A small workshop builds survey drones to order for mapping firms and research groups that fly several at once. Each customer buys one or a few, with their own small changes. They need an electric fixed-wing drone that photographs fields and hillsides without a runway. It is thrown up by the customer's launching bungee and comes down under its own recovery parachute, on grass or ploughed land.

The customers own the camera, the chargers and the bungee, so these are fixed. A crew of two brings the drone in a van and rigs it outdoors. A crew member standing behind the propellers must be able to stop the drive while the steering stays live.

The maker is a model-aircraft and prototype workshop. Its printer takes pieces up to 400 mm long, and it has no laminating room.

| Item | Target or limit |
|---|---|
| Volume | 20 a year |
| Airframe cost, without drive, electronics and camera | up to €3,500; special tooling up to €2,000 in all |
| Span | 3,000 mm |
| Payload | 1 kg, including the camera |
| Camera | 62 × 70 × 44 mm, 0.4 kg, looking straight down |
| Flying mass, full payload | up to 12 kg |
| Flight time | at least 45 min |
| Stalling speed, full payload | up to 15 m/s |
| Full-throttle power | 1,780 W at 22.2 V |
| Manoeuvre and gust load | 4 g |
| Descent under parachute | up to 6 m/s |
| Temperature of the airframe | -10 to 55 °C |
| Largest piece in the van | 2.0 × 1.1 m |
| Rigging | 15 min, one hexagon key |
| Bungee | ring of 4 mm wire, pull up to 300 N, up to 30° downward |
| Workshop stand | two fore-and-aft bars, 32 mm thick, 272 mm apart |

## Design

## What 12 kg and 3 metres ask of the wing

I size everything at the 12 kg limit. With a chord of 358 mm at the root and 285 mm from the nacelles outward, a 3 m wing has about 0.88 m². At a lift coefficient of 1.1 it stalls at √(118 N / (0.61 × 0.88 × 1.1)) = 14 m/s, under the limit of 15.

At 4 g each half wing lifts 235 N, centred 0.72 m out, which is 169 N m at the middle. The outer panels and motors weigh against it and take off about 50, so the spar sees about 120 N m.

Cruise is planned at 18 m/s. With a lift-to-drag ratio of 10, drag is 12 N, or 212 W in the air. At 60% drive efficiency, plus 10 W for electronics, the pack gives about 360 W.

## Keeping the nose and the sky clear

The camera must look down, the battery must balance the tail, and a canopy must leave upward and aft. One motor in the nose would take the camera's place and block the battery's way out. One at the tail would turn in the parachute's path. So there are two motors on the wing, 450 mm either side of the centre line. The 381 mm propellers then pass 189 mm from the fuselage.

A normal fin would stand right where the canopy runs. Two tail panels at 24° dihedral leave the middle open, and two servos do the work of elevator and rudder. The price is little fin effect: 2 × 0.121 m² × sin² 24° is 0.04 m².

From the nose aft come camera, battery, electronics under the wing, parachute and tail.

## A wing that fits the van

A one-piece wing can't travel. A joint at the centre line would sit where bending is greatest. I part the wing just outside the nacelles, so motors and heavy leads stay on a centre section 964 mm wide, and only a three-pole servo plug crosses each joint.

The centre spar is one carbon tube, 22 × 20 mm, with a section modulus of 331 mm³. 120 N m gives 360 MPa, which calls for a good tube and a proof load. At the joint the moment is about 60 N m. A 19.9 × 16 mm joiner (450 mm³) carries it at 133 MPa, reaching 200 mm into each side. A 5.9 mm pin on the rear spar stops twist, and one M3 screw through a tongue stops the panel sliding off.

## Skins without moulds

Laminated skins are the usual answer, but the wing and tail need twelve different ones. The tooling budget would leave €167 for each mould, and there is no room to lay them up. Instead I wrap 0.5 mm ABS sheet hot and bond it to routed foam cores on the carbon spars. The cores are slotted for lightness, with 4 mm webs. No lightening slot lies over the stand's bars. The panels' ribs are laser-cut plywood, since a changed order then costs only a changed file.

## A fuselage in printable lengths

The hull is sintered nylon (PA12) with 1.2 mm walls. The 400 mm printer limits each length; the longest is 378 mm. Bonded lengths join on 12 mm spigots. Nylon alone is too soft for a 1.7 m body, so two 8 mm carbon longerons run from the battery bay to the parachute bay.

The parachute's opening cuts the top away just where tail loads pass. At 25 m/s the tail panels can push with 383 Pa × 0.242 m² × 0.9 = 83 N, 0.42 m behind the opening's front edge: 35 N m. Two 6 × 4 mm rim tubes lie about 90 mm above the belly and share 390 N, or 12 MPa each. A plywood floor bonded to both walls closes the section against twist.

Nylon grows in the sun and carbon doesn't, so the tubes lie in up to 0.5 mm of elastic polyurethane.

## Drive and energy

Two outrunners take 40 A each at 22.2 V, which makes 1,776 W. At 380 rpm/V a motor gives 0.025 N m per ampere, so the 0.75 N m that its propeller needs at 7,000 rpm takes 30 A, and the 1.0 N m peak takes 40 A. No gearbox is needed. Each 60 A controller hangs in its nacelle with its fins in the propeller's wash.

The six-cell, 16 Ah pack holds 355 Wh. Using 80% at 360 W gives 47 minutes at 12 kg.

## Control surfaces that stay free in the sun

At 25 m/s an aileron 610 mm long and 72 mm deep needs about 383 Pa × 0.610 × 0.072² × 0.3 = 0.36 N m. Its servo gives 0.6, and 0.9 at peak. Each ruddervator needs 0.25 N m from a servo of the same type. Arm and horn are both 16 mm, so the surface turns as the servo does.

The surfaces are folded ABS on carbon-sparred panels. From 20 to 55 °C half an aileron grows 305 × 35 × 0.00009 = 1.0 mm. Only the two hinge lugs beside the horn locate it, with 0.5 mm a side. The others have 1.5 mm and the ends 2 mm.

## Letting the parachute out

The 2.4 m canopy has 4.5 m². With a drag coefficient of 1.5, 12 kg sinks at 5.3 m/s. I allow 10 g for its opening, still to be tested. A loose lid could foul the lines, so the cover hinges at its rear, just above the skin, and folds right back on the tail cone. A servo latch holds its front. The release unit has its own cell and opens the latch on command, or when the autopilot falls silent.

## Power, cables and the stop

The battery's 100 A fuse covers the 83 A total. Motor current passes through a removable plug in the right side, about 380 mm behind the propellers. Pulling it stops both motors; servos and autopilot are fed ahead of it. Leads run through channels in the foam and holes in the frames.

The autopilot sits on four foam pads of 1.5 N/mm. With its 75 g it swings at about 45 Hz, well below the propellers' 117 turns a second.

## Building and servicing it

Frames and floors are bonded into the hull lengths, then the lengths are joined and the tubes threaded in. Spars, riblets and servo frames go into the open cores before the skins. Most of the electronics enter through windows in the deck, and the centre wing closes them in with four M5 bolts.

In the field each outer and tail panel slides on and takes one M3 screw. The battery slides out forward on its tray once the nose is off.

## Check against the brief

- **Volume:** not shown. No process needs a mould, only simple forms to bend the skins over, but the printer and bench hours for 20 a year have to be worked out.
- **Cost and tooling:** not costed; parts, hours and bending forms must be priced before release. Sheet on foam, printed hull lengths, laser-cut plywood and stock tube serve them.
- **Span:** met, 3,000 mm.
- **Payload and camera:** missed. The camera fits, but the model has no mount for the other 0.6 kg. The nose must get one that holds at touchdown, which is harder than the parachute's 10 g: from 6 m/s, if soft ground gives 50 mm, it bears 0.6 × 6² / (2 × 0.05) = 216 N, to be tested. Its place around the camera has to be worked out, and I release nothing for building until it is. With 1 kg in the nose, the battery's last stop brings the balance back to about 100 mm behind the leading edge, against 114 mm with the camera alone; to be tested.
- **Mass:** planned at 9 kg with the camera. My group estimates add up to 9.75 kg, or 10.4 kg with full payload. To be weighed.
- **Flight time:** 47 minutes at 12 kg, 54 at 10.4 kg; to be tested.
- **Stalling speed:** 14 m/s at 12 kg; to be tested.
- **Power:** met; the motors' 1,776 W rounds to 1,780 W.
- **Chargers:** not shown; I must ask the customers whether theirs take a six-cell pack with an XT90 socket.
- **4 g:** to be proof-loaded, centre spar first.
- **Descent:** 5.3 m/s if the canopy reaches a drag coefficient of 1.5. A plain round one, at about 0.8, would sink at 7.3 m/s and miss the limit. The parts list must call for a canopy with at least 1.2, which it doesn't yet. To be tested.
- **Temperature:** surfaces and cover keep their gaps. The longerons' bed must shear about 1.6 mm at the ends, over ten times the 0.15 mm left at the flats that centre them. It would tear there, so the seats must be widened, then tested.
- **Van:** met, 1,675 × 964 mm with the propellers upright.
- **Rigging:** one 2 mm key is met; the time is to be tested.
- **Bungee:** the 5 mm throat takes the ring, and the finger sees about 150 MPa with the ring at its very tip. With glue alone, a failed bond would let the bungee sling the hook away, so its rear tenon rises 6 mm through the floor and takes a 4 mm steel cross pin. Without the bond, the pull levers the hook about the front wing frame, and the pin bears up to (260 N × 35 mm + 150 N × 4 mm) / 17 mm = 570 N, or 23 MPa in shear. The plywood floor under it is the weaker part, so the hook's hold is to be tested.
- **Stand:** met. It is narrow, so the outer panels go on and off with the battery in. That rule is too easily forgotten, and even when it is kept, 88 N × 0.136 m / 1.364 m = 9 N on a wing tip would lift the aircraft off one bar. So a hand-tight strap over the centre wing ties it to each bar. The feet stand no wider, and 12 N would then tip the stand as well; four pipe saddles, undrawn like the floor, screw them down.
- **Stop from behind:** met.

Some weak spots stay open. Nothing cushions the landing, so it needs soft ground. Even with 50 mm of give, 12 kg at 6 m/s puts 12 × 6² / (2 × 0.05) = 4,320 N on the belly; skid, hull and battery rails must be worked out for that, or get a crushable pad. The hook hangs 9.5 mm below the skid, and a blade that stops upright reaches about 70 mm below the skid and may break; it needs folding propellers, or the buyer's word that blades may be spares. Every battery change means taking off the nose: four screws and a tape. The fin effect is low, with a tail volume of about 0.012, so yaw stability must be proved early; if it falls short, the tail panels must grow or stand steeper.

design.py (build123d, millimetres) builds the pieces and their assembly, and ends with product, the parts list, where each made piece names the folder of its shop programs. Its other words: bodies: what moves as one, the first standing still; joins: how the copies of a body hold; joints: a tree, each at 0 in the pose drawn; stops: copies that meet at the end of a range; loops: pins that close a linkage; cables: drawn only; order: each copy with the way it comes from, and how far; show: about six seconds of the product at work; yearly: how many are made in a year; spec: the ratings, loads, sizes and flows of such a product; drives: what moves each axis; tools: tool points with their payload; balances: it walks, flies, swims or balances. Part 1 of 4:

FILE: design.py
"""Twin-motor V-tail drone, unarmed, with a survey camera and a recovery parachute, on its workshop stand."""
import math
from bisect import bisect
from collections import namedtuple
from functools import cache

from build123d import *


# The aircraft's datum is the wing's leading edge on the centre line: x aft, y to the right wing, z up.
DATUM_HEIGHT = 752
GLUE = 0.1  # epoxy bond line
BED = 0.5  # elastic polyurethane round the fuselage's carbon tubes; it lets the nylon grow along them in the sun
SLIP = 0.1  # off the diameter of the ground tubes and the pins that plug in
PLAY, SLIDE = 0.15, 0.3  # a side, in printed spigots and pockets that are bonded, and in those that slide
SKIN, SHELL = 0.5, 0.6
WALL = 1.2
PLY, FLOOR_PLY, SEAT_PLY = 3, 4, 6  # birch plywood
LAMINATE = 2
INSERT_D, INSERT_L = 4, 5  # M3 heat-set insert
PILOT_D, TAPPING_CLEAR = 1.8, 2.5  # for 2.2 tapping screws
M3_CLEAR, M4_CLEAR, M5_CLEAR = 3.4, 4.5, 5.5

# Fuselage: x, half width, belly, back
HULL = [(-560, 8, -68, -58), (-556, 16, -75, -55), (-545, 26, -85, -52), (-530, 35, -96, -49), (-510, 43, -108, -45), (-490, 49, -118, -41),
        (-472, 52, -123, -38), (-405, 60, -125, -26), (-300, 66, -124, -14), (-200, 69, -122, -4), (-80, 70, -119, 7), (50, 70, -117, 13),
        (170, 70, -113, 16), (270, 69, -109, 18), (432, 65, -103, 21), (515, 62, -98, 21), (650, 57, -87, 19), (798, 51, -73, 17),
        (950, 44, -57, 12), (1050, 36, -46, 7), (1115, 26, -38, -6)]
FULLNESS = 3  # exponent of the rounded-square section
NOSE_X, END_X = HULL[0][0], HULL[-1][0]
CAP_JOINT, NOSE_JOINT, BAY_JOINT, AFT_JOINT = -472, -405, -80, 432
WING_JOINT, TAIL_JOINT = 270, 798  # two more joints, for the printer's length
LAP, LAP_ROOT, LAP_T = 12, 4, 2.6  # spigots
TAPE_W, TAPE_T = 22, 0.3
NOSE_SCREW_X, NOSE_SCREW_Z, NOSE_PAD_Y = -335, -85, 58
TONGUE_W = 16  # the nose's side tongues
LINK_SCREWS_X, SHOULDER_AT, SHOULDER_TILT = (-420, -385), (47, -43), 37  # a screw each side of the nose's tape
NOSE_LINK_W, NOSE_LINK_T, LINK_SEATS = 9, 3.42, (2.5, 4.5)  # the link under them, and how far above it their heads sit
SADDLE_X0, SADDLE_X1, DECK_Z, DECK_T = -10, 364, -14, 2
DECK_WINDOWS = [(10, 30, 88), (126, 164, 70), (247, 30, 88)]  # x, length, width
WING_BOLTS = [(x, y) for x in (56, 196) for y in (-45, 45)]  # M5
BOLT_SEAT_Z = 8
BRIDLE_HOLES = ((-44, -68), (496, -48))  # x, z
ANCHOR_W, ANCHOR_D, ANCHOR_BORE, ANCHOR_Y = 16, 13, 8, 45
ANTENNA_AT, ANTENNA_DROOP, ANTENNA_D, ANTENNA_L = (-62, -66, -86), 32, 6, 68
BUTTON_X, BUTTON_Z, BUTTON_D = 43, -58, 6
PITOT_AT, PITOT_DROOP, PITOT_MAST_D = (-298, -54, -104), 55, 8
ARMING_X, ARMING_Z, ARMING_FACE, ARMING_SCREWS, ARMING_PLUG_L = 312, -40, 70, 30, 18  # XT90 panel socket on the right side, far behind the propellers
SOUND_X, SOUND_Z = 8, -72  # the buzzer's holes in the right side
SKID_X0, SKID_X1, SKID_W, SKID_T = -60, 250, 36, 4
HOOK_X0, HOOK_X1, HOOK_TENONS, HOOK_T = 2, 62, ((8, 22), (38, 56)), 4.76  # for the launching bungee's ring
HOOK_THROAT_X, HOOK_GAP, HOOK_FINGER, HOOK_REACH = 34, 5, 4.5, 16
HOOK_RISE, HOOK_PIN_D, HOOK_PIN_L = 6, 4, 20  # the rear tenon's end above the floor, and the pin across it
SHELF_X, SHELF_Z, SHELF_W = 396, -8, 52  # for the satellite receiver

# Frames, floors and equipment
LONGERON_Y, LONGERON_Z = 52, -58
RIM_TUBE_AT, RIM_TOE, RIM_D, RIM_BORE, RIM_TUBE_L, RIM_SLEEVE_L = (370, 54, -6.5), 1.9, 6, 4, 572, 40  # they carry the tail past the parachute's opening
NOSE_FRAME_X, BATTERY_FRAMES_X, WING_FRAMES_X, BAY_FRAMES_X = -404, (-315, -180), (30, 222), (508, TAIL_JOINT - LAP_ROOT - PLY)
FRAME_SCREW_Y, LEDGE_T = 46, 2
CRADLE_SECTION_X, CRADLE_INSET = 200, 7.5
SEAT_L, SEAT_W = 196, 112
FLOOR_X0, FLOOR_X1, FLOOR_W, FLOOR_Z = -12, 266, 88, -87
TRAY_X0, TRAY_X1, TRAY_W, TRAY_Z = NOSE_FRAME_X + PLY + SLIDE, -97, 92, -105
RAIL_X0, RAIL_Y, FUNNEL_L, FUNNEL = -390, 42, 25, 3
BATTERY_L, BATTERY_W, BATTERY_H, BATTERY_X = 195, 77, 66, -292
STOP_L, STOP_W, STOP_SCREWS, STOP_GAP = 10, 56, 40, 0.5
TRIM_STEP, TRIM_STEPS = 29, 4  # a heavier payload is balanced by screwing the battery's stops further aft
BATTERY_PLUG_Y, BATTERY_PLUG_Z, BATTERY_PLUG_L, DUCT_Y, DUCT_Z = -24, -76, 16, 50.5, -79
XT90_BODY, XT90_MOUTH, XT90_GRIP, XT90_PITCH = (21, 11), (18.1, 8.1), 0.05, 11
STRAP_X, STRAP_W, STRAP_T = (-346, -288, -210, -152), 20, 1.2  # the two straps take any two of these places
BUSH_D, BUSH_FLANGE_D, BUSH_FLANGE_T = 9, 14, 4
CAMERA_L, CAMERA_W, CAMERA_H, CAMERA_Z, CAMERA_SCREWS, LENS_D = 62, 70, 44, -72, 50, 36
BOARD_X, BOARD_L, BOARD_W, BOARD_R, BOARD_T, STANDOFF_L, TERMINAL_H = 91, 90, 66, 3, 1.6, 10, 8
BOARD_HOLES = [(x, y) for x in (-40, 40) for y in (-28, 28)]
BOARD_PLUGS = {"battery plus": (-31, 11), "battery minus": (-31, -8), "to arming": (-15, 24), "from arming": (33, 14), "right motor": (1, 8), "left motor": (1, -8),
               "servo rail": (-14, -28), "avionics rail": (4, -28), "monitor": (27, -28)}
AUTOPILOT_X, AUTOPILOT_L, AUTOPILOT_W, AUTOPILOT_H, DAMPER_H, HEADER_X, SOCKET_H = 174, 62, 44, 16, 8, 23, 3
PORTS = {"airspeed": (-22, -15), "radio": (-22, -5), "buzzer": (-22, 5), "camera": (-22, 15), "monitor": (-8, -15), "button": (-8, -5),
         "release": (6, -15), "satellite": (6, -5), "supply": (6, 5), "receiver": (6, 15)}  # the autopilot has one keyed socket for each lead
Unit = namedtuple("Unit", "x y length width height sockets")
UNITS = {"Servo regulator": Unit(174, -33, 44, 17, 10, ()), "Avionics regulator": Unit(174, 33, 44, 17, 10, ()),
         "Airspeed sensor": Unit(10, -31, 26, 20, 12, ((6, 0),)), "Telemetry radio": Unit(10, 0, 28, 36, 12, ((7, -13),)), "Buzzer": Unit(10, 32, 20, 20, 9, ()),
         "Release unit": Unit(247, -18, 28, 40, 16, ((-7, -10), (7, -10), (0, 10))), "Receiver": Unit(247, 22, 22, 32, 9, ((0, -7),))}

# Parachute bay
BAY_X0, RIM_Z, COVER_AJAR, COVER_OPEN = 515, 0, 4.4, 181.7  # open, the cover lies on its back on the tail cone
COVER_HINGE_X, COVER_HINGE_Z, KNUCKLE_R, KNUCKLE_W, NECK_T = 805, 17.8, 4, 26, 7
COVER_GAP, COVER_PIN_D, COVER_PIN_L, RISER_Y, TAB_L = 1.2, 3, 40, -29, 7
COVER_FRONT_GAP = 2  # the front wall swings forward as it lifts, and in the sun the cover outgrows its bay
BAY_FLOOR_Z, RIM_LIP, LATCH_X, LATCH_Z, LATCH_PLAY = -52, 2, 505, -7, 0.6
LATCH_PLATE_T, LATCH_WINDOW, LATCH_SCREWS = 3.5, (-22, 31), [(-29, -22), (38, -22)]  # from and to in y; y and z

# Wing and tail sections: arcs (radius, angle) from the nose aft. The last arc starts behind the crown and runs into a flat.
Foil = namedtuple("Foil", "upper lower chord rib_short")
WING = Foil(((5, 47), (24, 24), (160, 15), (520, 4), (520, 9)), ((5, 62), (42, 22), (540, 6), (540, 2.5)), 285, 14)
TAIL = Foil(((4, 57), (14, 18), (150, 15), (150, 4)), ((4, 57), (14, 18), (150, 15), (150, 4)), 213, 20)
LAND = 2  # the flat between two arcs
ROOT_Y, ROOT_CHORD, NACELLE_Y, NACELLE_W, PANEL_GAP, TIP_Y = 68, 358, 450, 64, 0.4, 1450
CENTRE_END, PANEL_Y = NACELLE_Y - NACELLE_W / 2, NACELLE_Y + NACELLE_W / 2 + PANEL_GAP
TIP = [(0, 0, 1, 0), (12, 20, 0.86, -3), (26, 52, 0.62, -7), (40, 104, 0.36, -10), (50, 170, 0.14, -12)]  # out, leading edge, thickness, droop
TIP_LAP, TIP_SCREWS_X, TIP_SCREW_IN = 30, (115, 213), 24
CENTRE_RIBS = (ROOT_Y + PLY / 2, CENTRE_END - PLY / 2)
SPAR_X, SPAR_Z, SPAR_D, SPAR_BORE, JOINER_BORE, JOINER_L = 80, 3.6, 22, 20, 16, 400
REAR_X, REAR_Z, REAR_D, REAR_BORE, WING_PIN_L, WING_PIN_OUT = 180, 2, 8, 6, 80, 50  # the pin enters before the lock tongue
POWER_WAY, SIGNAL_WAY, WING_TONGUE = (37, 3), (123, 3), (157, 3)  # x, z
TAIL_X, TAIL_Y, TAIL_Z, DIHEDRAL, TAIL_SPAN, TAIL_SWEEP, TAIL_CAP = 850, 57, -5, 24, 504.5, 45, 11
TAIL_ROOT_CHORD = TAIL.chord + TAIL_SWEEP
TAIL_SPAR_X, TAIL_SOCKET_D, TAIL_SPAR_BORE, TAIL_SPAR_IN = 100, 12, 10, 54
TAIL_SPAR_D = TAIL_SOCKET_D - SLIP
TAIL_PLUG_X, TAIL_TONGUE_X, TAIL_PIN_X, TAIL_PIN_D, TAIL_PIN_L, TAIL_PIN_OUT, TAIL_LOCK_IN = 118, 150, 178, 4, 35, 25, 9
SOCKET_T, SOCKET_FACE, SOCKET_HALF, SOCKET_DEPTH, SOCKET_BOLTS = 16, 24, 9.5, 31, [(-9, -13), (9, -13)]
LOCK_W, LOCK_T, PLUG_W, PLUG_H, LEAD_IN = 12, 4.76, 12, 7, 1  # lock tongues and servo plugs
WING_SPARS, TAIL_SPARS = ((SPAR_X, SPAR_Z, SPAR_D), (REAR_X, REAR_Z, REAR_D)), ((TAIL_SPAR_X, 0, TAIL_SPAR_D),)

# Foam cores, slotted for lightness. No skin spans more than a slot, so it stays flat in the sun and under load
CORE_SLOT, CORE_WEB, CORE_CHANNEL, CORE_NOSE, CORE_TAIL, CORE_NOTCH, THROUGH = 16, 4, 6.4, 8, 20, 10, 30
WING_LANES, TAIL_LANES = (17, 37, 57, 103, 123, 143, 163, *range(196, 320, 20)), (22, 42, 62, 82, 118, 138, 158, 178)

# Control surfaces: their section, chord, middle, hinge pitch, bays, travel (trailing edge up, down), the spar that holds the servo, where the riblets start, and the gap at each end
Control = namedtuple("Control", "foil te_x chord mid pitch bays travel spar riblet_x end_gap")
AILERON = Control(WING, WING.chord, 72, 1108, 124, 5, (-20, 15), WING_SPARS[1], 155, 2)  # inner end and hinge line
RUDDERVATOR = Control(TAIL, TAIL_ROOT_CHORD, 62, 282.5, 150, 3, (-25, 25), TAIL_SPARS[0], 150, 1)
HINGE_D, HINGE_HOLE, HINGE_HEAD, RIBLET, LUG_R, SHROUD = 2, 2.05, (4, 1.5), 6, 3.8, 4.5
LUG_GAP, FREE_LUG_GAP = 0.5, 1.5  # a side. The two lugs next to the horn locate a surface; at the others its ABS is free to grow and shrink along the carbon spars
ARM, LINK, ARM_Y, SERVO_DEPTH = 16, 72, 20.5, 6.3  # arm and horn are equal: the surface turns as the servo does
SERVO_L, SERVO_W, SERVO_T, SERVO_MID, SERVO_LUGS = 30, 34, 10, 7, 37  # thin wing servo
HATCH_L, HATCH_W, HATCH_R, HATCH_GAP, HATCH_SCREWS = 45, 66, 3, 0.3, (34, 58)
FRAME_L, FRAME_W, FRAME_H = 56, 72, 12.4  # servo frames
LUG_SLOT_END, HORN_TAB = 3, (5, 22)
PUSHROD_D, PUSHROD_L, CLEVIS_L, LINK_PIN_D, LINK_HOLE = 2, 50, 19, 1.5, 1.55

# Nacelles, motors and propellers
FIREWALL_X, FIREWALL_T, NACELLE_H, MOTOR_Z, NACELLE_KNEE, CHEEK_END = -15, 4, 54, -4, 58, 145
FIREWALL_SCREWS = [(y, z) for y in (-24, 24) for z in (-21, 21)]
MOTOR_D, MOTOR_BOLT_CIRCLE, MOTOR_SHAFT_D, PROP_SEAT, PROP_SHAFT_D, HUB_T, PROP_WASHER_T = 50, 30, 6, 43, 8, 12, 1.6
ESC_X, ESC_L, ESC_W, ESC_H, ESC_PLATE, ESC_Z = 27, 56, 30, 11, 2, MOTOR_Z - NACELLE_H / 2
ESC_SCREWS = [(x, y) for x in (-20, 20) for y in (-18.5, 18.5)]
PROP_PITCH = 203  # 15 x 8 inch
BLADE = [(7, 16, 8), (28, 21, 6.5), (50, 30, 5), (72, 33, 4), (95, 30, 3.4), (118, 26, 2.8), (140, 21, 2.2), (160, 16, 1.8), (178, 11, 1.3), (190.5, 5, 0.9)]  # radius, chord, thickness
PROP_ANGLES = (68, 32)

# Stand
STAND_X, STAND_HALF, STAND_L, STAND_TUBE, STAND_CAP = 182, 136, 470, 26, 32
STAND_LEGS = ((-38, 38), (-62, 62))


# ---------------------------------------------------------------- sections and places

def polar(radius, angle):
    return Vector(radius * math.cos(math.radians(angle)), 0, radius * math.sin(math.radians(angle)))


def hull_row(x, inset=0.0):
    """Half width, belly and back at x, on smooth curves through HULL, less a wall."""
    rates = [[(v - u) / (b[0] - a[0]) for u, v in zip(a, b)] for a, b in zip(HULL, HULL[1:])]
    slopes = [rates[0], *([2 * p * q / (p + q) if p * q > 0 else 0 for p, q in zip(a, b)] for a, b in zip(rates, rates[1:])), rates[-1]]
    k = min(max(bisect([row[0] for row in HULL], x) - 1, 0), len(HULL) - 2)
    h = HULL[k + 1][0] - HULL[k][0]
    t, row = (x - HULL[k][0]) / h, []
    for a, b, p, q, way in zip(HULL[k][1:], HULL[k + 1][1:], slopes[k][1:], slopes[k + 1][1:], (-1, 1, -1)):
        size = (1 + 2 * t) * (1 - t) ** 2 * a + t * (1 - t) ** 2 * h * p + t * t * (3 - 2 * t) * b + t * t * (t - 1) * h * q
        row.append(size + way * inset * math.hypot(1, p + (q - p) * t))
    return row


def hull_y(x, z, inset=0.0):
    half, z0, z1 = hull_row(x, inset)
    return half * (1 - abs((2 * z - z0 - z1) / (z1 - z0)) ** FULLNESS) ** (1 / FULLNESS)


def hull_face(x, inset=0.0, at=None):
    """The fuselage's section at x, lying there or at another x."""
    half, z0, z1 = hull_row(x, inset)
    ways = [(math.sin(k * math.pi / 12), -math.cos(k * math.pi / 12)) for k in range(24)]
    unit = [(u / (r := (abs(u) ** FULLNESS + abs(v) ** FULLNESS) ** (1 / FULLNESS)), v / r) for u, v in ways]
    points = [(x if at is None else at, u * half, (z0 + z1) / 2 + v * (z1 - z0) / 2) for u, v in unit]
    return Face(Wire([Edge.make_spline(points, periodic=True, parameters=list(range(25)))]))


def hull_faces(x0, x1, inset=0.0, step=40):
    count = max(math.ceil((x1 - x0) / step), 2)
    return [hull_face(x0 + (x1 - x0) * k / count, inset) for k in range(count + 1)]


def foil_side(arcs, way, stretch=0.0, inset=0.0):
    """Start, middle and end of each arc of a section's upper (way 1) or lower (-1) side. A longer chord lengthens the flat at the crown."""
    at, heading, out = Vector(), 90, []
    for k, (radius, angle) in enumerate(arcs):
        centre = at + polar(radius, heading - 90) + Vector(stretch * (k == len(arcs) - 1), 0, 0)
        out.append([centre + polar(radius - inset, heading + 90 - angle * f) for f in (0, 0.5, 1)])
        heading -= angle
        at = centre + polar(radius, heading + 90) + polar(LAND, heading)
    return [[Vector(p.X, 0, way * p.Z) for p in arc] for arc in out]


def foil_z(foil, way, x, chord, inset=0.0):
    """Height of the upper or lower rear flat at x."""
    arcs = foil.upper if way > 0 else foil.lower
    end = foil_side(arcs, way, chord - foil.chord, inset)[-1][2]
    return end.Z - way * (x - end.X) * math.tan(math.radians(arcs[-1][1]))


def foil_runs(foil, chord, inset=0.0, end=None, at=(0, 0, 0)):
    """A section's lines (two points) and arcs (three), from the lower trailing edge round the nose to the upper one."""
    upper, lower = (foil_side(arcs, way, chord - foil.chord, inset) for arcs, way in ((foil.upper, 1), (foil.lower, -1)))
    arcs = [arc[::-1] for arc in lower[:0:-1]] + [[lower[0][2], upper[0][0], upper[0][2]]] + upper[1:]
    first, last = (Vector(end or chord, 0, foil_z(foil, way, end or chord, chord, inset)) for way in (-1, 1))
    runs = [run for before, arc in zip([[first], *arcs], arcs) for run in ([before[-1], arc[0]], arc)] + [[arcs[-1][-1], last]]
    return [[point + at for point in run] for run in runs]


def edges_of(runs):
    return [Edge.make_line(*run) if len(run) == 2 else Edge.make_three_point_arc(*run) for run in runs]


def foil_edges(foil, chord, inset=0.0, end=None, at=(0, 0, 0)):
    return edges_of(foil_runs(foil, chord, inset, end, at))


def foil_face(foil, chord, inset=0.0, end=None, at=(0, 0, 0)):
    edges = foil_edges(foil, chord, inset, end, at)
    return Face(Wire([*edges, Edge.make_line(edges[-1] @ 1, edges[0] @ 0)]))


def skin_edges(foil, way, chord, inset, at):
    """The upper (way 1) or lower (-1) skin from its trailing edge forward. The upper one wraps the nose, and the two butt on the first flat under it."""
    runs, seam = foil_runs(foil, chord, inset, at=at), 2 * len(foil.lower) - 2
    *own, (start, end) = [run[::-1] for run in runs[seam:]][::-1] if way > 0 else runs[:seam + 1]
    return edges_of([*own, [start, start + (end - start) * (1 - GLUE / LAND) / 2]])


def band(outer, inner):
    """The face between two chains of edges."""
    return Face(Wire([*outer, Edge.make_line(outer[-1] @ 1, inner[-1] @ 1), *inner[::-1], Edge.make_line(inner[0] @ 0, outer[0] @ 0)]))


def section(panel, y):
    """A panel's leading edge and chord at y."""
    (y0, *root), (y1, *tip) = panel.ends
    return [a + (b - a) * (y - y0) / (y1 - y0) for a, b in zip(root, tip)]


def rim_y(x):
    """Where the right rim tube lies at x."""
    return RIM_TUBE_AT[1] - (x - RIM_TUBE_AT[0]) * math.tan(math.radians(RIM_TOE))


def wedge(control):
    """Half the angle between a control surface's flats."""
    return (control.foil.upper[-1][1] + control.foil.lower[-1][1]) / 2


def nose_radius(control):
    foil, half = control.foil, math.radians(wedge(control))
    edge = foil_z(foil, 1, foil.chord, foil.chord) - foil_z(foil, -1, foil.chord, foil.chord)
    return edge / 2 * math.cos(half) + control.chord * math.sin(half)


def surface_length(control):
    return control.bays * control.pitch - RIBLET - 2 * control.end_gap


def bay_ribs(control):
    return [control.mid + (k - control.bays / 2) * control.pitch for k in range(control.bays + 1)]


def lug_slots(control):
    """How far each hinge lug lies from the surface's middle, and the width of its slot."""
    lugs = [y - control.mid for y in bay_ribs(control)[1:-1]]
    return [(y, RIBLET + 2 * (LUG_GAP if abs(y) < control.pitch else FREE_LUG_GAP)) for y in lugs]


def hinge_place(control, y=None):
    """On the hinge line, x toward the trailing edge."""
    foil = control.foil
    edge_z = (foil_z(foil, 1, foil.chord, foil.chord) + foil_z(foil, -1, foil.chord, foil.chord)) / 2
    return Pos(control.te_x, control.mid if y is None else y, edge_z) * Rot(0, wedge(control) - foil.lower[-1][1], 0) * Pos(-control.chord, 0, 0)


def horn_place(control):
    """On the hinge line, x along the lower flat."""
    return hinge_place(control) * Rot(0, -wedge(control), 0)


def link_slope(control):
    return math.degrees(math.asin((nose_radius(control) - SERVO_DEPTH) / LINK))


def servo_place(control):
    return horn_place(control) * Pos(-polar(LINK, link_slope(control))) * Pos(0, -ARM_Y, 0)


def link_place(control):
    return servo_place(control) * Pos(0, ARM_Y, -ARM) * Rot(0, -link_slope(control), 0)


def across(place):
    """The place on the left side that answers to one on the right."""
    plane = Plane(place)
    return Plane(*((v.X, -v.Y, v.Z) for v in (plane.origin, plane.x_dir, plane.z_dir))).location


def pair(*places, flip=Location()):
    """The right side's places, then the left side's."""
    return [AIR * place for place in places] + [AIR * across(place) * flip for place in places]


def side_plane(y):
    """A sketch plane with the aircraft's x and z, facing the left wing."""
    return Plane.XZ.offset(-y)


def slab(x0, x1, y0=-200, y1=200, z0=-200, z1=200, place=Location()):
    return Solid.make_box(x1 - x0, y1 - y0, z1 - z0, Plane((x0, y0, z0))).moved(place)


def rod(d, start, way, length):
    return Solid.make_cylinder(d / 2, length, Plane(origin=start, z_dir=way))


def tube_seat(d):
    """Three flats centre a carbon tube in its bed of glue."""
    with BuildSketch() as seat:
        Circle(d / 2 + BED)
        RegularPolygon(d / 2 + PLAY, 3, major_radius=False, rotation=-90, mode=Mode.INTERSECT)
    return seat.face()


def longeron_bore(x, length):
    return Solid.extrude(Plane.YZ.offset(x) * Pos(LONGERON_Y, LONGERON_Z) * tube_seat(REAR_D), (length, 0, 0))


def both_sides(*solids):
    return [*solids, *(solid.mirror(Plane.XZ) for solid in solids)]


def funnel(centre, width, height, way):
    """A lead-in at the mouth of a pocket that runs along y, inward by way."""
    return Solid.make_loft([Wire.make_rect(width + 2 * grow, height + 2 * grow, Plane.XZ).moved(Pos(centre) * Pos(0, way * (LEAD_IN - grow), 0)) for grow in (LEAD_IN, 0)])


AIR = Pos(0, 0, DATUM_HEIGHT)
TAIL_PLACE = Pos(TAIL_X, TAIL_Y, TAIL_Z) * Rot(DIHEDRAL, 0, 0)
MOTOR_PLACE = Pos(FIREWALL_X - FIREWALL_T, NACELLE_Y, MOTOR_Z) * Rot(0, -90, 0)
ANTENNA_PLACE = Pos(ANTENNA_AT) * Rot(90 + ANTENNA_DROOP, 0, 0)
PITOT_PLACE = Pos(PITOT_AT) * Rot(90 + PITOT_DROOP, 0, 0)
COVER_HINGE = Pos(COVER_HINGE_X, 0, COVER_HINGE_Z)
COVER_PLACE = COVER_HINGE * Rot(0, COVER_AJAR, 0) * COVER_HINGE.inverse()
BAY_FRONT = BAY_FRAMES_X[0] + SEAT_PLY
LATCH_PLACE = Plane((LATCH_X, 0, LATCH_Z - ARM_Y), (0, 1, 0), (1, 0, 0)).location
BATTERY_SOCKET = Pos(BATTERY_L / 2, BATTERY_PLUG_Y, BATTERY_PLUG_Z - TRAY_Z) * Rot(0, 90, 0)
STOPS_X = [BATTERY_X + way * ((BATTERY_L + STOP_L) / 2 + STOP_GAP) for way in (-1, 1)]
SHOULDER = Pos(0, *SHOULDER_AT) * Rot(SHOULDER_TILT - 90, 0, 0)
RIM_TUBE = Pos(RIM_TUBE_AT) * Rot(0, 0, -RIM_TOE) * Rot(0, 90, 0)
TIP_SCREWS = [Pos(x, TIP_Y - TIP_SCREW_IN, foil_z(WING, -1, x, WING.chord)) * Rot(0, 180 - WING.lower[-1][1], 0) for x in TIP_SCREWS_X]
OUTER_RIB_Y = bay_ribs(AILERON)[-1] + (PLY - RIBLET) / 2
SEAT_TOP = DECK_Z - DECK_T
HOOK_PIN_AT = (sum(HOOK_TENONS[1]) / 2, FLOOR_Z + GLUE + HOOK_PIN_D / 2)  # x, z
TAIL_FRAMES_X = (TAIL_X + TAIL_SPAR_X - SOCKET_T / 2 - PLY, TAIL_X + TAIL_SPAR_X + SOCKET_T / 2)
BOTTOM = (Align.CENTER, Align.CENTER, Align.MIN)
TOP = (Align.CENTER, Align.CENTER, Align.MAX)

# ends: y, leading edge and chord of the skins; core: from and to in y; bridges: y and width of what stays across the slots; notch: x of the fittings in the root rib
Panel = namedtuple("Panel", "foil ends core lanes bridges spars notch control")
CENTRE_PANEL = Panel(WING, ((ROOT_Y, 0, ROOT_CHORD), (CENTRE_END, 0, WING.chord)), (ROOT_Y + PLY + GLUE, CENTRE_END - PLY - GLUE),
                     WING_LANES, ((STAND_HALF, STAND_CAP), (280, 0)), WING_SPARS, None, None)
OUTER_PANEL = Panel(WING, ((PANEL_Y, 0, WING.chord), (TIP_Y, 0, WING.chord)), (PANEL_Y + PLY + GLUE, OUTER_RIB_Y - PLY / 2 - GLUE),
                    WING_LANES, tuple((y, 0) for y in (640, *bay_ribs(AILERON)[:-1])), WING_SPARS, (SIGNAL_WAY[0], WING_TONGUE[0] + LOCK_W / 2), AILERON)
TAIL_PANEL = Panel(TAIL, ((0, 0, TAIL_ROOT_CHORD), (TAIL_SPAN, TAIL_SWEEP, TAIL.chord)), (PLY + GLUE, TAIL_SPAN - LAP / 2 - GLUE),
                   TAIL_LANES, tuple((y, 0) for y in bay_ribs(RUDDERVATOR)[:-1]), TAIL_SPARS, (TAIL_PLUG_X, TAIL_PIN_X), RUDDERVATOR)


# ---------------------------------------------------------------- fuselage shells

def shell_bodies(x0, x1, fore=False, aft=False):
    """A length of fuselage as a solid and the room inside it, with a spigot at either end."""
    with BuildPart() as outer:
        loft(hull_faces(x0, x1))
        if fore:
            loft(hull_faces(x0 - LAP, x0 + 1, WALL + PLAY))
        if aft:
            loft(hull_faces(x1 - 1, x1 + LAP, WALL + PLAY))
    with BuildPart() as room:
        loft(hull_faces(x0 + (LAP_ROOT if fore else -1), x1 - (LAP_ROOT if aft else -1), WALL))
        if fore:
            loft(hull_faces(x0 - LAP - 1, x0 + LAP_ROOT + 1, WALL + PLAY + LAP_T))
        if aft:
            loft(hull_faces(x1 - LAP_ROOT - 1, x1 + LAP + 1, WALL + PLAY + LAP_T))
    return outer.part, room.part


def make_nose_cap():
    stations = [NOSE_X + (CAP_JOINT - NOSE_X) * (k / 14) ** 1.5 for k in range(15)]
    with BuildPart() as cap:
        loft([hull_face(x) for x in stations])
        loft([hull_face(x, WALL) for x in stations[2:]], mode=Mode.SUBTRACT)
    return cap.part


def link_pads(k):
    return both_sides(SHOULDER * rod(10, (LINK_SCREWS_X[k], 0, 0), (0, 0, 1), 15))


def link_holes(k):
    return both_sides(*(SHOULDER * rod(d, (LINK_SCREWS_X[k], 0, z), (0, 0, 1), 15) for d, z in ((M3_CLEAR, 0), (6.2, LINK_SEATS[k]))))


def make_nose():
    """The camera bay. It pulls off forward; the camera comes out of it on its frame, and the battery's tray slides out behind it."""
    outer, room = shell_bodies(CAP_JOINT, NOSE_JOINT, fore=True)
    with BuildPart() as inside:
        add(room & slab(NOSE_X, NOSE_JOINT - LAP_ROOT))
        extrude(hull_face(NOSE_JOINT - LAP_ROOT, 2 * WALL + SLIDE, NOSE_JOINT - LAP_ROOT - 1), amount=2 * LAP, dir=(1, 0, 0))
        add(link_pads(0), mode=Mode.SUBTRACT)
        # ledges and bosses that the camera's frame screws to
        add(both_sides(slab(NOSE_FRAME_X - LEDGE_T, NOSE_FRAME_X, FRAME_SCREW_Y - 4.5, z1=CAMERA_Z + 20),
                       slab(NOSE_FRAME_X - 8, NOSE_FRAME_X, FRAME_SCREW_Y - 4.5, z0=CAMERA_Z - 4.5, z1=CAMERA_Z + 4.5)), mode=Mode.SUBTRACT)
    with BuildPart() as nose:
        add(outer)
        extrude(hull_face(NOSE_JOINT, WALL + SLIDE), amount=LAP + 2, dir=(1, 0, 0))
        add(inside.part, mode=Mode.SUBTRACT)
        for side in (-1, 1):
            with BuildSketch(side_plane(side * (NOSE_PAD_Y - 2.5))):
                with Locations(((NOSE_JOINT + NOSE_SCREW_X) / 2 + 2, NOSE_SCREW_Z)):
                    RectangleRounded(NOSE_SCREW_X - NOSE_JOINT + 12, TONGUE_W, 3)
            extrude(amount=2.4, dir=(0, side, 0))
            face = (NOSE_SCREW_X, side * (NOSE_PAD_Y - 0.1), NOSE_SCREW_Z)
            add(rod(10, face, (0, -side, 0), INSERT_L + 1))
            add([rod(INSERT_D, face, (0, -side, 0), 10), rod(INSERT_D, (NOSE_FRAME_X, side * FRAME_SCREW_Y, CAMERA_Z), (-1, 0, 0), 8)], mode=Mode.SUBTRACT)
        add(link_holes(0), mode=Mode.SUBTRACT)
        # the lens looks down through the belly
        add(rod(LENS_D + 4, (NOSE_FRAME_X - CAMERA_L + LENS_D / 2 + 2, 0, CAMERA_Z - 40), (0, 0, -1), 30), mode=Mode.SUBTRACT)
    return nose.part


@cache
def make_nose_link():
    """Ties the nose's shoulder to the battery bay's"""
    with BuildPart() as link:
        with BuildSketch():
            SlotCenterToCenter(LINK_SCREWS_X[1] - LINK_SCREWS_X[0], NOSE_LINK_W)
            with GridLocations(LINK_SCREWS_X[1] - LINK_SCREWS_X[0], 0, 2, 1):
                Circle(1.5, mode=Mode.SUBTRACT)
        extrude(amount=-NOSE_LINK_T)
    return link.part


def make_battery_bay():
    """With two frames, and two rails that lead the battery's tray to its end stop"""
    outer, room = shell_bodies(NOSE_JOINT, BAY_JOINT)
    groove_w, groove_h, rail_top = TRAY_W + 2 * SLIDE, FLOOR_PLY + 2 * SLIDE, TRAY_Z + SLIDE + LEDGE_T
    with BuildPart() as rails:
        with BuildSketch(Plane.XZ):
            Polygon((RAIL_X0, -150), (TRAY_X1 + 3, -150), (TRAY_X1 + 3, rail_top), (RAIL_X0 + FUNNEL_L, rail_top), (RAIL_X0, rail_top + FUNNEL), align=None)
        extrude(amount=100, both=True)
        add(slab(NOSE_X, 0, -RAIL_Y, RAIL_Y), mode=Mode.SUBTRACT)
        for x, grow in ((RAIL_X0, FUNNEL), (RAIL_X0 + FUNNEL_L, 0), (TRAY_X1, 0)):
            with BuildSketch(Plane.YZ.offset(x)):
                with Locations((0, TRAY_Z - FLOOR_PLY / 2 + SLIDE)):
                    Rectangle(groove_w + 2 * grow, groove_h + 2 * grow)
        loft(ruled=True, mode=Mode.SUBTRACT)
    with BuildPart() as frames:
        for x in BATTERY_FRAMES_X:
            with BuildSketch(Plane.YZ.offset(x)):
                with Locations((0, rail_top - 1)):
                    Rectangle(200, 200, align=(Align.CENTER, Align.MIN))
                with Locations((0, TRAY_Z)):
                    RectangleRounded(2 * RAIL_Y + 1, 2 * (BATTERY_H + 7), 4, mode=Mode.SUBTRACT)
                with Locations((-DUCT_Y, DUCT_Z), (DUCT_Y, DUCT_Z)):
                    SlotOverall(26, 9, rotation=90, mode=Mode.SUBTRACT)
            extrude(amount=LEDGE_T)
            add(both_sides(rod(REAR_D + 4, (x, LONGERON_Y, LONGERON_Z), (1, 0, 0), 10)))
        add(both_sides(longeron_bore(NOSE_JOINT, -NOSE_JOINT)), mode=Mode.SUBTRACT)
    with BuildPart() as inside:
        add(room)
        for stays in (rails.part, frames.part, link_pads(1), both_sides(rod(12, (NOSE_SCREW_X, NOSE_PAD_Y, NOSE_SCREW_Z), (0, 1, 0), 20))):
            add(stays, mode=Mode.SUBTRACT)
    with BuildPart() as bay:
        add(outer)
        add(inside.part, mode=Mode.SUBTRACT)
        for d, y in ((M3_CLEAR, NOSE_PAD_Y - 1), (7, NOSE_PAD_Y + 4)):
            add(both_sides(rod(d, (NOSE_SCREW_X, y, NOSE_SCREW_Z), (0, 1, 0), 20)), mode=Mode.SUBTRACT)
        add(link_holes(1), mode=Mode.SUBTRACT)
        add(PITOT_PLACE * rod(PITOT_MAST_D + 2 * GLUE, (0, 0, -6), (0, 0, 1), 16), mode=Mode.SUBTRACT)
    return bay.part


def saddle(inset=0.0, deck=0.0):
    return slab(SADDLE_X0 - inset, SADDLE_X1 + inset, z0=DECK_Z - deck)


def bridle_hole(x, z):
    return rod(ANCHOR_D + 2 * PLAY, (x, -100, z), (0, 1, 0), 200)


def hook_slot():
    return slab(HOOK_X0 - PLAY, HOOK_X1 + PLAY, -HOOK_T / 2 - PLAY, HOOK_T / 2 + PLAY, z1=FLOOR_Z)


def rim_bores():
    return both_sides(RIM_TUBE * Pos(0, 0, -10) * Rot(0, 0, 90) * Solid.extrude(tube_seat(RIM_D), (0, 0, RIM_TUBE_L + 20)))


def make_wing_bay():
    outer, room = shell_bodies(BAY_JOINT, WING_JOINT, fore=True, aft=True)
    with BuildPart() as inside:
        add(room)
        add(saddle(WALL, DECK_T), mode=Mode.SUBTRACT)
        add(ANTENNA_PLACE * rod(ANTENNA_D + 5, (0, 0, -4), (0, 0, 1), 14), mode=Mode.SUBTRACT)
        # rings that the wing frames seat in, the rear one with a shoulder
        for x, length, inset in [(x - 3, 6, CRADLE_INSET - GLUE) for x in WING_FRAMES_X] + [(WING_FRAMES_X[1] + FLOOR_PLY / 2, 2, CRADLE_INSET + 2)]:
            bore = Solid.extrude(hull_face(CRADLE_SECTION_X, inset, x - 1), (length + 2, 0, 0))
            add(slab(x, x + length) - bore, mode=Mode.SUBTRACT)
    with BuildPart() as bay:
        add(outer)
        add(saddle(), mode=Mode.SUBTRACT)
        add(slab(WING_JOINT, SADDLE_X1, z0=SEAT_TOP - PLAY), mode=Mode.SUBTRACT)
        add(inside.part, mode=Mode.SUBTRACT)
        with BuildSketch(Plane.XY.offset(DECK_Z)):
            for x, length, width in DECK_WINDOWS:
                with Locations((x, 0)):
                    RectangleRounded(length, width, 8)
            with Locations(*WING_BOLTS):
                Circle(M5_CLEAR / 2)
        extrude(amount=-DECK_T, mode=Mode.SUBTRACT)
        with BuildSketch(side_plane(hull_row(SOUND_X)[0] + 1)):
            with Locations((SOUND_X, SOUND_Z)), GridLocations(7, 7, 5, 3):
                Circle(2.5)
        extrude(amount=6, mode=Mode.SUBTRACT)
        add(bridle_hole(*BRIDLE_HOLES[0]), mode=Mode.SUBTRACT)
        add(hook_slot(), mode=Mode.SUBTRACT)
        add(rod(BUTTON_D + 2 * GLUE, (BUTTON_X, -60, BUTTON_Z), (0, -1, 0), 20), mode=Mode.SUBTRACT)
        add(ANTENNA_PLACE * rod(ANTENNA_D + 2 * GLUE, (0, 0, -6), (0, 0, 1), 16), mode=Mode.SUBTRACT)
    return bay.part


def make_mid_section():
    outer, room = shell_bodies(WING_JOINT, AFT_JOINT, aft=True)
    with BuildPart() as inside:
        add(room)
        add([saddle(WALL, DECK_T), slab(SHELF_X - SHELF_W / 2, SHELF_X + SHELF_W / 2, z0=SHELF_Z - 1.5, z1=SHELF_Z)], mode=Mode.SUBTRACT)
        # sleeves for the rim tubes, which slide in from the wing's saddle
        add(both_sides(RIM_TUBE * slab(-5, 5, -5, 20, -6, RIM_SLEEVE_L)), mode=Mode.SUBTRACT)
    with BuildPart() as shell:
        add(outer)
        add(saddle(), mode=Mode.SUBTRACT)
        add(inside.part, mode=Mode.SUBTRACT)
        add(rim_bores(), mode=Mode.SUBTRACT)
        with BuildSketch(side_plane(ARMING_FACE)):
            with Locations((ARMING_X, ARMING_Z)):
                SlotOverall(42, 18)
        extrude(amount=7)
        with BuildSketch(side_plane(ARMING_FACE)):
            with Locations((ARMING_X, ARMING_Z)):
                Rectangle(*(size + 2 * SLIDE for size in XT90_BODY))
                with GridLocations(ARMING_SCREWS, 0, 2, 1):
                    Circle(PILOT_D / 2)
        extrude(amount=12, mode=Mode.SUBTRACT)
        # the satellite receiver slides in from the wing's saddle
        add(slab(SADDLE_X1 - 1, SADDLE_X1 + 3, -SHELF_W / 2, SHELF_W / 2, SHELF_Z - 1, SHELF_Z + 17), mode=Mode.SUBTRACT)
    return shell.part


def rim_plan(x0, x1, inside):
    """The outline between the rim tubes, so far inside their middles."""
    return [(x, side * (rim_y(x) - inside)) for x, side in ((x0, -1), (x1, -1), (x1, 1), (x0, 1))]


def make_parachute_bay():
    outer, room = shell_bodies(AFT_JOINT, TAIL_JOINT, aft=True)
    # a ledge over each rim tube; the latch frame stops on their ends and on a shoulder in the belly
    with BuildPart() as ledges:
        add(slab(BAY_FRONT, TAIL_JOINT - 1, z0=RIM_TUBE_AT[2], z1=RIM_Z + 1))
        with BuildSketch(Plane.XY.offset(RIM_Z)):
            Polygon(*rim_plan(BAY_FRONT - 1, TAIL_JOINT, RIM_LIP), align=None)
        extrude(amount=10, both=True, mode=Mode.SUBTRACT)
        add(slab(BAY_FRONT, BAY_FRONT + LEDGE_T, z1=LONGERON_Z - REAR_D) - Solid.extrude(hull_face(BAY_FRONT, WALL + LAP_T, BAY_FRONT - 1), (LEDGE_T + 2, 0, 0)))
    with BuildPart() as bay:
        add(outer)
        add(room - ledges.part, mode=Mode.SUBTRACT)
        add(slab(BAY_X0, END_X, z0=RIM_Z), mode=Mode.SUBTRACT)
        add([*rim_bores(), bridle_hole(*BRIDLE_HOLES[1])], mode=Mode.SUBTRACT)
    return bay.part


def cover_spine():
    return slab(TAIL_JOINT - 70, TAIL_JOINT, -KNUCKLE_W / 2, KNUCKLE_W / 2, COVER_HINGE_Z - KNUCKLE_R)


def make_parachute_cover():
    x0, x1, eye_x = BAY_X0 + COVER_FRONT_GAP, TAIL_JOINT - COVER_GAP, BAY_X0 + 3
    tab_y, top = rim_y(eye_x + TAB_L) - RIM_LIP - PLAY, hull_row(x1)[2] - WALL / 2
    with BuildPart() as room:
        loft(hull_faces(eye_x + 2, x1 + 1, WALL))
        add([cover_spine(), *both_sides(slab(x0, eye_x + TAB_L, tab_y - 4))], mode=Mode.SUBTRACT)
    with BuildPart() as cover:
        loft(hull_faces(x0, x1))
        add(room.part, mode=Mode.SUBTRACT)
        add(slab(BAY_X0, END_X, z1=RIM_Z), mode=Mode.SUBTRACT)
        # the eye that the latch arm enters
        with BuildSketch(Plane.YZ.offset(eye_x)):
            with Locations((0, LATCH_Z + 1)):
                RectangleRounded(44, 16, 3)
            with Locations((0, LATCH_Z - 1 - LATCH_PLAY)):
                Rectangle(34, 4.5, align=(Align.CENTER, Align.MIN), mode=Mode.SUBTRACT)
        extrude(amount=2)
        # the riser comes up through a notch when the cover is shut
        with BuildSketch():
            with Locations((BAY_X0, RISER_Y)):
                RectangleRounded(28, 12, 4)
        extrude(amount=40, mode=Mode.SUBTRACT)
        # two tapered tabs centre the shut cover between the ledges
        with BuildSketch(Plane.YZ.offset(eye_x)):
            Polygon((tab_y - 4, RIM_Z), (tab_y - 4, RIM_Z - 7), (tab_y - 2.5, RIM_Z - 7), (tab_y, RIM_Z - 2), (tab_y, RIM_Z), align=None)
            mirror(about=Plane.YZ)
        extrude(amount=TAB_L)
        # the hinge's axis lies just over the skin, so the cover folds right back and leaves the canopy a clear way aft
        with BuildSketch(Plane.XZ):
            Polygon((x1 - 7, top), (x1 - 7, top - NECK_T), (x1, top - NECK_T), (COVER_HINGE_X + 1, COVER_HINGE_Z - KNUCKLE_R + 0.2), (COVER_HINGE_X, top), align=None)
            with Locations((COVER_HINGE_X, COVER_HINGE_Z)):
                Circle(KNUCKLE_R)
                Circle(COVER_PIN_D / 2 + SLIDE - GLUE, mode=Mode.SUBTRACT)
        extrude(amount=KNUCKLE_W / 2, both=True)
    return cover.part


def make_tail_cone():
    """With the root fairings of both tail panels."""
    chord, reach = TAIL_ROOT_CHORD, 45
    with BuildPart() as fairing:
        extrude(foil_face(TAIL, chord, at=(0, -PANEL_GAP, 0)), amount=reach, dir=(0, -1, 0))
    with BuildPart() as hollows:
        extrude(foil_face(TAIL, chord, WALL, chord - 24, (0, -3.4, 0)), amount=reach, dir=(0, -1, 0))
        add(slab(TAIL_TONGUE_X - 10, TAIL_PIN_X + 5), mode=Mode.SUBTRACT)
        add(rod(TAIL_SOCKET_D + 2 * SLIDE, (TAIL_SPAR_X, 0, 0), (0, -1, 0), reach))
        add(rod(TAIL_PIN_D + SLIDE, (TAIL_PIN_X, 0, 0), (0, -1, 0), reach))
        add(Solid.make_cone(TAIL_PIN_D / 2 + SLIDE + LEAD_IN, TAIL_PIN_D / 2, SLIDE + LEAD_IN, Plane((TAIL_PIN_X, -PANEL_GAP, 0), z_dir=(0, -1, 0))))
        add(funnel((TAIL_TONGUE_X, -PANEL_GAP, SLIDE), LOCK_W + 2 * SLIDE, LOCK_T + 2 * SLIDE, -1))
        # a pocket keeps the hinge wire's head while the panel is on
        add(rod(HINGE_HEAD[0] + 1, (hinge_place(RUDDERVATOR).position.X, 0, 0), (0, -1, 0), HINGE_HEAD[1] + SLIDE))
        with BuildSketch(Plane.XZ):
            with Locations((TAIL_PLUG_X, 0)):
                Rectangle(PLUG_W + 2 * GLUE, PLUG_H + 2 * GLUE)
            with Locations((TAIL_TONGUE_X, SLIDE)):
                Rectangle(LOCK_W + 2 * SLIDE, LOCK_T + 2 * SLIDE)
        extrude(amount=reach)
        add(rod(M3_CLEAR, (TAIL_TONGUE_X, -TAIL_LOCK_IN, 6), (0, 0, -1), 20))
        add(rod(6.5, (TAIL_TONGUE_X, -TAIL_LOCK_IN, -6.5), (0, 0, -1), 6))
    right, holes = TAIL_PLACE * fairing.part, TAIL_PLACE * hollows.part
    with BuildPart() as room:
        loft(hull_faces(TAIL_JOINT - 1, END_X - 2, WALL))
        add(slab(COVER_HINGE_X - KNUCKLE_R - 2, COVER_HINGE_X + KNUCKLE_R + 3, -COVER_PIN_L / 2 - 2, COVER_PIN_L / 2 + 2, COVER_HINGE_Z - KNUCKLE_R - 3), mode=Mode.SUBTRACT)
        # the tail frames stop on a ring, and the two tail spars hold them in line while they cure
        seat = TAIL_FRAMES_X[1] + PLY
        add(slab(seat, seat + LEDGE_T) - Solid.extrude(hull_face(seat, WALL + LAP_T, seat - 1), (LEDGE_T + 2, 0, 0)), mode=Mode.SUBTRACT)
    with BuildPart() as cone:
        loft(hull_faces(TAIL_JOINT, END_X))
        add([right, right.mirror(Plane.XZ)])
        add(room.part, mode=Mode.SUBTRACT)
        add([holes, holes.mirror(Plane.XZ)], mode=Mode.SUBTRACT)
        with BuildSketch(Plane.XZ):
            with Locations((COVER_HINGE_X, COVER_HINGE_Z - 1)):
                SlotCenterToCenter(2, 2 * KNUCKLE_R, rotation=90)
        extrude(amount=COVER_PIN_L / 2, both=True)
        add(slab(TAIL_JOINT - 1, COVER_HINGE_X + KNUCKLE_R + 2 * SLIDE, -KNUCKLE_W / 2 - SLIDE, KNUCKLE_W / 2 + SLIDE, RIM_Z), mode=Mode.SUBTRACT)
        add(rod(COVER_PIN_D + 2 * GLUE, (COVER_HINGE_X, -COVER_PIN_L / 2, COVER_HINGE_Z), (0, 1, 0), 70), mode=Mode.SUBTRACT)
        # cooling air leaves by the tail end
        add(rod(16, (END_X - 4, 0, sum(HULL[-1][2:]) / 2), (1, 0, 0), 6), mode=Mode.SUBTRACT)
    return cone.part


def make_belly_skid():
    with BuildPart() as skid:
        loft(hull_faces(SKID_X0 - 5, SKID_X1 + 5, -SKID_T))
        with BuildSketch(Plane.XY.offset(LONGERON_Z)):
            with Locations(((SKID_X0 + SKID_X1) / 2, 0)):
                SlotOverall(SKID_X1 - SKID_X0, SKID_W)
        extrude(amount=-100, mode=Mode.INTERSECT)
        loft(hull_faces(SKID_X0 - 10, SKID_X1 + 10, -GLUE), mode=Mode.SUBTRACT)
        add(hook_slot(), mode=Mode.SUBTRACT)
    return skid.part


def make_launch_hook():
    """Open aft, so that the bungee's ring drops off as the aircraft overtakes it. It straddles the front wing frame and is tenoned into the floor, and a pin on the floor holds its rear tenon"""
    skid, under_floor = round(hull_row(HOOK_THROAT_X, -SKID_T)[1], 1), FLOOR_Z - FLOOR_PLY - GLUE
    tip, bottom = HOOK_THROAT_X + HOOK_REACH, skid - HOOK_GAP - HOOK_FINGER
    with BuildPart() as hook:
        with BuildSketch(Plane.XZ):
            Polygon((HOOK_X0, under_floor), (HOOK_X0, skid), (HOOK_THROAT_X - 8, bottom), (tip, bottom), (tip, skid), (HOOK_X1, skid), (HOOK_X1, under_floor), align=None)
            for x0, x1 in HOOK_TENONS:
                with Locations((x0, FLOOR_Z)):
                    Rectangle(x1 - x0, 2 * FLOOR_PLY, align=(Align.MIN, Align.MAX))
                with Locations(((x0 + x1) / 2, (under_floor + skid) / 2)):
                    Circle(6, mode=Mode.SUBTRACT)
            # the rear tenon rises through the floor and takes the pin
            x0, x1 = HOOK_TENONS[1]
            with Locations((x0, FLOOR_Z - FLOOR_PLY)):
                Rectangle(x1 - x0, FLOOR_PLY + HOOK_RISE, align=(Align.MIN, Align.MIN))
            with Locations(HOOK_PIN_AT):
                Circle(HOOK_PIN_D / 2 + GLUE, mode=Mode.SUBTRACT)
            with Locations((WING_FRAMES_X[0], hull_row(CRADLE_SECTION_X, CRADLE_INSET - GLUE)[1])):
                Rectangle(FLOOR_PLY + 2 * PLAY, 30, align=(Align.CENTER, Align.MIN), mode=Mode.SUBTRACT)
            with Locations((tip, skid - HOOK_GAP / 2)):
                SlotCenterToCenter(2 * HOOK_REACH, HOOK_GAP, mode=Mode.SUBTRACT)
        extrude(amount=HOOK_T / 2, both=True)
        fillet(hook.edges().filter_by(Axis.Y).filter_by_position(Axis.Z, bottom - 1, skid - HOOK_GAP + 0.1).filter_by_position(Axis.X, tip - 1, tip + 1), 2)
    return hook.part


def make_tape(x):
    with BuildPart() as tape:
        loft(hull_faces(x - TAPE_W / 2, x + TAPE_W / 2, -TAPE_T - 0.05))
        loft(hull_faces(x - TAPE_W / 2 - 1, x + TAPE_W / 2 + 1, -0.05), mode=Mode.SUBTRACT)
    return tape.part


# ---------------------------------------------------------------- frames and floors

def frame_outline(x, inset):
    """The fuselage's section as a sketch in y and z."""
    return Plane.YZ.to_local_coords(hull_face(x, inset, 0))


def longeron_holes():
    with Locations((-LONGERON_Y, LONGERON_Z), (LONGERON_Y, LONGERON_Z)):
        add(tube_seat(REAR_D), mode=Mode.SUBTRACT)


def rim_places(x):
    return [(side * rim_y(x), RIM_TUBE_AT[2]) for side in (-1, 1)]


def rim_holes(x):
    with Locations(*rim_places(x)):
        add(tube_seat(RIM_D), mode=Mode.SUBTRACT)

def make_nose_frame():
    with BuildPart() as frame:
        with BuildSketch(Plane.YZ):
            add(frame_outline(NOSE_JOINT - LAP_ROOT, 2 * WALL + 2 * SLIDE))
            for side in (-1, 1):
                with Locations(Pos(side * SHOULDER_AT[0], SHOULDER_AT[1]) * Rot(0, 0, side * SHOULDER_TILT)):
                    RectangleRounded(2 * NOSE_LINK_T + 2, NOSE_LINK_W + 2, 1, mode=Mode.SUBTRACT)
            with Locations((0, NOSE_SCREW_Z)), GridLocations(2 * NOSE_PAD_Y, 0, 2, 1):
                RectangleRounded(2 * INSERT_L + 4, TONGUE_W + 1, 1.5, mode=Mode.SUBTRACT)
            with Locations((0, CAMERA_Z)):
                RectangleRounded(30, 30, 6, mode=Mode.SUBTRACT)
                for pitch in (CAMERA_SCREWS, 2 * FRAME_SCREW_Y):
                    with GridLocations(pitch, 0, 2, 1):
                        Circle(M3_CLEAR / 2, mode=Mode.SUBTRACT)
            with Locations((0, CAMERA_Z - 32)):
                SlotOverall(56, 14, mode=Mode.SUBTRACT)
        extrude(amount=PLY)
    return frame.part


@cache
def make_wing_frame():
    with BuildPart() as frame:
        with BuildSketch(Plane.YZ):
            add(frame_outline(CRADLE_SECTION_X, CRADLE_INSET))
            with Locations((0, SEAT_TOP - SEAT_PLY)):
                Rectangle(200, 100, align=(Align.CENTER, Align.MIN), mode=Mode.SUBTRACT)
            with Locations((0, FLOOR_Z - FLOOR_PLY)):
                Rectangle(FLOOR_W + 2 * GLUE, FLOOR_PLY + 4, align=(Align.CENTER, Align.MIN), mode=Mode.SUBTRACT)
                RectangleRounded(FLOOR_W - 2, 57, 8, align=(Align.CENTER, Align.MIN), mode=Mode.SUBTRACT)
            longeron_holes()
        extrude(amount=FLOOR_PLY / 2, both=True)
    return frame.part


def make_wing_seat():
    with BuildPart() as seat:
        with BuildSketch():
            with Locations((sum(WING_FRAMES_X) / 2, 0)):
                RectangleRounded(SEAT_L, SEAT_W, 5)
            with Locations((DECK_WINDOWS[1][0], 0)):
                RectangleRounded(*DECK_WINDOWS[1][1:], 8, mode=Mode.SUBTRACT)
            with Locations(*WING_BOLTS):
                Circle(BUSH_D / 2 + GLUE, mode=Mode.SUBTRACT)
        extrude(amount=SEAT_PLY)
    return seat.part


@cache
def make_hardpoint():
    """An M5 bush, potted in the plywood; its flange takes the pull."""
    with BuildPart() as bush:
        Cylinder(BUSH_D / 2, SEAT_PLY, align=TOP)
        Cylinder(BUSH_FLANGE_D / 2, BUSH_FLANGE_T, align=BOTTOM)
        rims = bush.edges().filter_by(GeomType.CIRCLE).group_by(Axis.Z)
        chamfer(rims[0] + rims[-1], 0.5)
        Hole(2.5)
    return bush.part


def make_avionics_floor():
    with BuildPart() as floor:
        with BuildSketch():
            with Locations(((FLOOR_X0 + FLOOR_X1) / 2, 0)):
                RectangleRounded(FLOOR_X1 - FLOOR_X0, FLOOR_W, 4)
            with Locations((BOARD_X, 0)), Locations(*BOARD_HOLES):
                Circle(M3_CLEAR / 2, mode=Mode.SUBTRACT)
            with Locations((BOARD_X + 5, 0)):
                RectangleRounded(56, 52, 10, mode=Mode.SUBTRACT)
            with Locations((AUTOPILOT_X, 0)):
                RectangleRounded(30, 36, 10, mode=Mode.SUBTRACT)
            for x0, x1 in HOOK_TENONS:
                with Locations(((x0 + x1) / 2, 0)):
                    Rectangle(x1 - x0 + 2 * GLUE, HOOK_T + 2 * GLUE, mode=Mode.SUBTRACT)
        extrude(amount=FLOOR_PLY)
    return floor.part


def make_battery_tray():
    """It stops on the rails' ends, and the nose's frame shuts it in. A finger pulls it by its first window."""
    with BuildPart() as tray:
        with BuildSketch() as plan:
            with Locations(((TRAY_X0 + TRAY_X1) / 2, 0)):
                Rectangle(TRAY_X1 - TRAY_X0, TRAY_W)
            chamfer(plan.vertices(), 2)
            with Locations(*((x, 0) for x in STRAP_X)), GridLocations(0, BATTERY_W - 1, 1, 2):
                RectangleRounded(STRAP_W + 2, 4, 1, mode=Mode.SUBTRACT)
            with Locations(((TRAY_X0 + TRAY_X1) / 2, 0)), GridLocations(74, 0, 4, 1):
                SlotOverall(64, 26, mode=Mode.SUBTRACT)
            with Locations(*((x + k * TRIM_STEP, 0) for x in STOPS_X for k in range(TRIM_STEPS))), GridLocations(0, STOP_SCREWS, 1, 2):
                Circle(M3_CLEAR / 2, mode=Mode.SUBTRACT)
        extrude(amount=FLOOR_PLY)
    return tray.part


@cache
def make_battery_stop():
    with BuildPart() as stop:
        with BuildSketch():
            RectangleRounded(STOP_L, STOP_W, 2)
            with GridLocations(0, STOP_SCREWS, 1, 2):
                Circle(M3_CLEAR / 2, mode=Mode.SUBTRACT)
        extrude(amount=SEAT_PLY)
    return stop.part


@cache
def make_bridle_anchor(x, z):
    """On the right longeron, its nose in the wall. A bridle leg runs through the bore and is knotted behind it."""
    z0, z1 = min(z, LONGERON_Z) - ANCHOR_W / 2, max(z, LONGERON_Z) + ANCHOR_W / 2
    face = min(hull_y(x + dx, height, WALL + PLAY) for dx in (-ANCHOR_W / 2, ANCHOR_W / 2) for height in (z0, z1))
    with BuildPart() as anchor:
        with BuildSketch(side_plane(face)):
            with Locations((0, (z0 + z1) / 2)):
                RectangleRounded(ANCHOR_W, z1 - z0, 4)
        extrude(amount=face - ANCHOR_Y)
        add(rod(ANCHOR_D, (0, hull_y(x, z), z), (0, -1, 0), 6))
        add(rod(ANCHOR_BORE, (0, ANCHOR_Y, z), (0, 1, 0), 30), mode=Mode.SUBTRACT)
        fillet(anchor.edges().group_by(Axis.Y)[-1].sort_by(SortBy.RADIUS)[0], 1.4)
        add(longeron_bore(-ANCHOR_W, 2 * ANCHOR_W), mode=Mode.SUBTRACT)
    return anchor.part


def floor_slot(height=PLY + 2 * GLUE):
    with Locations((0, BAY_FLOOR_Z - PLY - GLUE)):
        Rectangle(30 + 2 * GLUE, height, align=(Align.CENTER, Align.MIN), mode=Mode.SUBTRACT)


def make_latch_frame():
    """The latch, on its bracket, goes in through the window from the parachute's side."""
    y0, y1 = LATCH_WINDOW
    with BuildPart() as frame:
        with BuildSketch(Plane.YZ):
            add(frame_outline(BAY_FRONT, WALL + GLUE))
            longeron_holes()
            rim_holes(BAY_FRONT - SEAT_PLY / 2)
            floor_slot(4.5)
            with Locations(((y0 + y1) / 2, LATCH_Z + 4)):
                RectangleRounded(y1 - y0, SERVO_W + 9, 2, align=(Align.CENTER, Align.MAX), mode=Mode.SUBTRACT)
            with Locations(*LATCH_SCREWS):
                Circle(PILOT_D / 2, mode=Mode.SUBTRACT)
            with Locations((0, BAY_FLOOR_Z - 19)):
                SlotOverall(64, 18, mode=Mode.SUBTRACT)
        extrude(amount=SEAT_PLY)
    return frame.part


def make_bay_frame():
    """It stops on the root of the bay's spigot."""
    with BuildPart() as frame:
        with BuildSketch(Plane.YZ):
            add(frame_outline(BAY_FRAMES_X[1] + PLY, WALL + GLUE))
            with Locations((0, RIM_TUBE_AT[2] - SLIDE)):
                Rectangle(200, 100, align=(Align.CENTER, Align.MIN), mode=Mode.SUBTRACT)
            rim_holes(BAY_FRAMES_X[1] + PLY / 2)
            floor_slot()
            with Locations((0, BAY_FLOOR_Z + 22)):
                RectangleRounded(64, 28, 12, mode=Mode.SUBTRACT)
            with Locations((0, BAY_FLOOR_Z - 11)):
                SlotOverall(26, 7, mode=Mode.SUBTRACT)
        extrude(amount=PLY)
    return frame.part


def make_bay_floor():
    """Bonded to both walls, it closes the boom against the tail's twist."""
    x0, x1 = BAY_FRONT, BAY_FRAMES_X[1]
    edge = [(x, hull_y(x, BAY_FLOOR_Z - PLY, WALL + GLUE)) for x in (x0 + (x1 - x0) * k / 7 for k in range(8))]
    with BuildPart() as floor:
        with BuildSketch():
            with BuildLine():
                Spline(*edge)
                Polyline(edge[-1], (x1, 0), (x0, 0), edge[0])
            make_face()
            mirror(about=Plane.XZ)
            with Locations(((x0 + x1) / 2, 0)):
                Rectangle(x1 - x0 + 2 * PLY, 30)
        extrude(amount=PLY)
    return floor.part


def make_tail_frame(x):
    with BuildPart() as frame:
        with BuildSketch(Plane.YZ):
            add(frame_outline(x + PLY, WALL + PLAY))
            if x < TAIL_FRAMES_X[1]:
                with Locations(*rim_places(x + PLY / 2)):
                    Circle(RIM_D / 2 + PLAY, mode=Mode.SUBTRACT)
            with Locations(*SOCKET_BOLTS):
                Circle(M3_CLEAR / 2, mode=Mode.SUBTRACT)
            with Locations((0, TAIL_Z - 40)):
                SlotOverall(36, 9, mode=Mode.SUBTRACT)
        extrude(amount=PLY)
    return frame.part


def socket_point(inward, up):
    """y and z of a point so far in along the right tail spar, and so far above it."""
    point = (TAIL_PLACE * Pos(0, -inward, up)).position
    return point.Y, point.Z
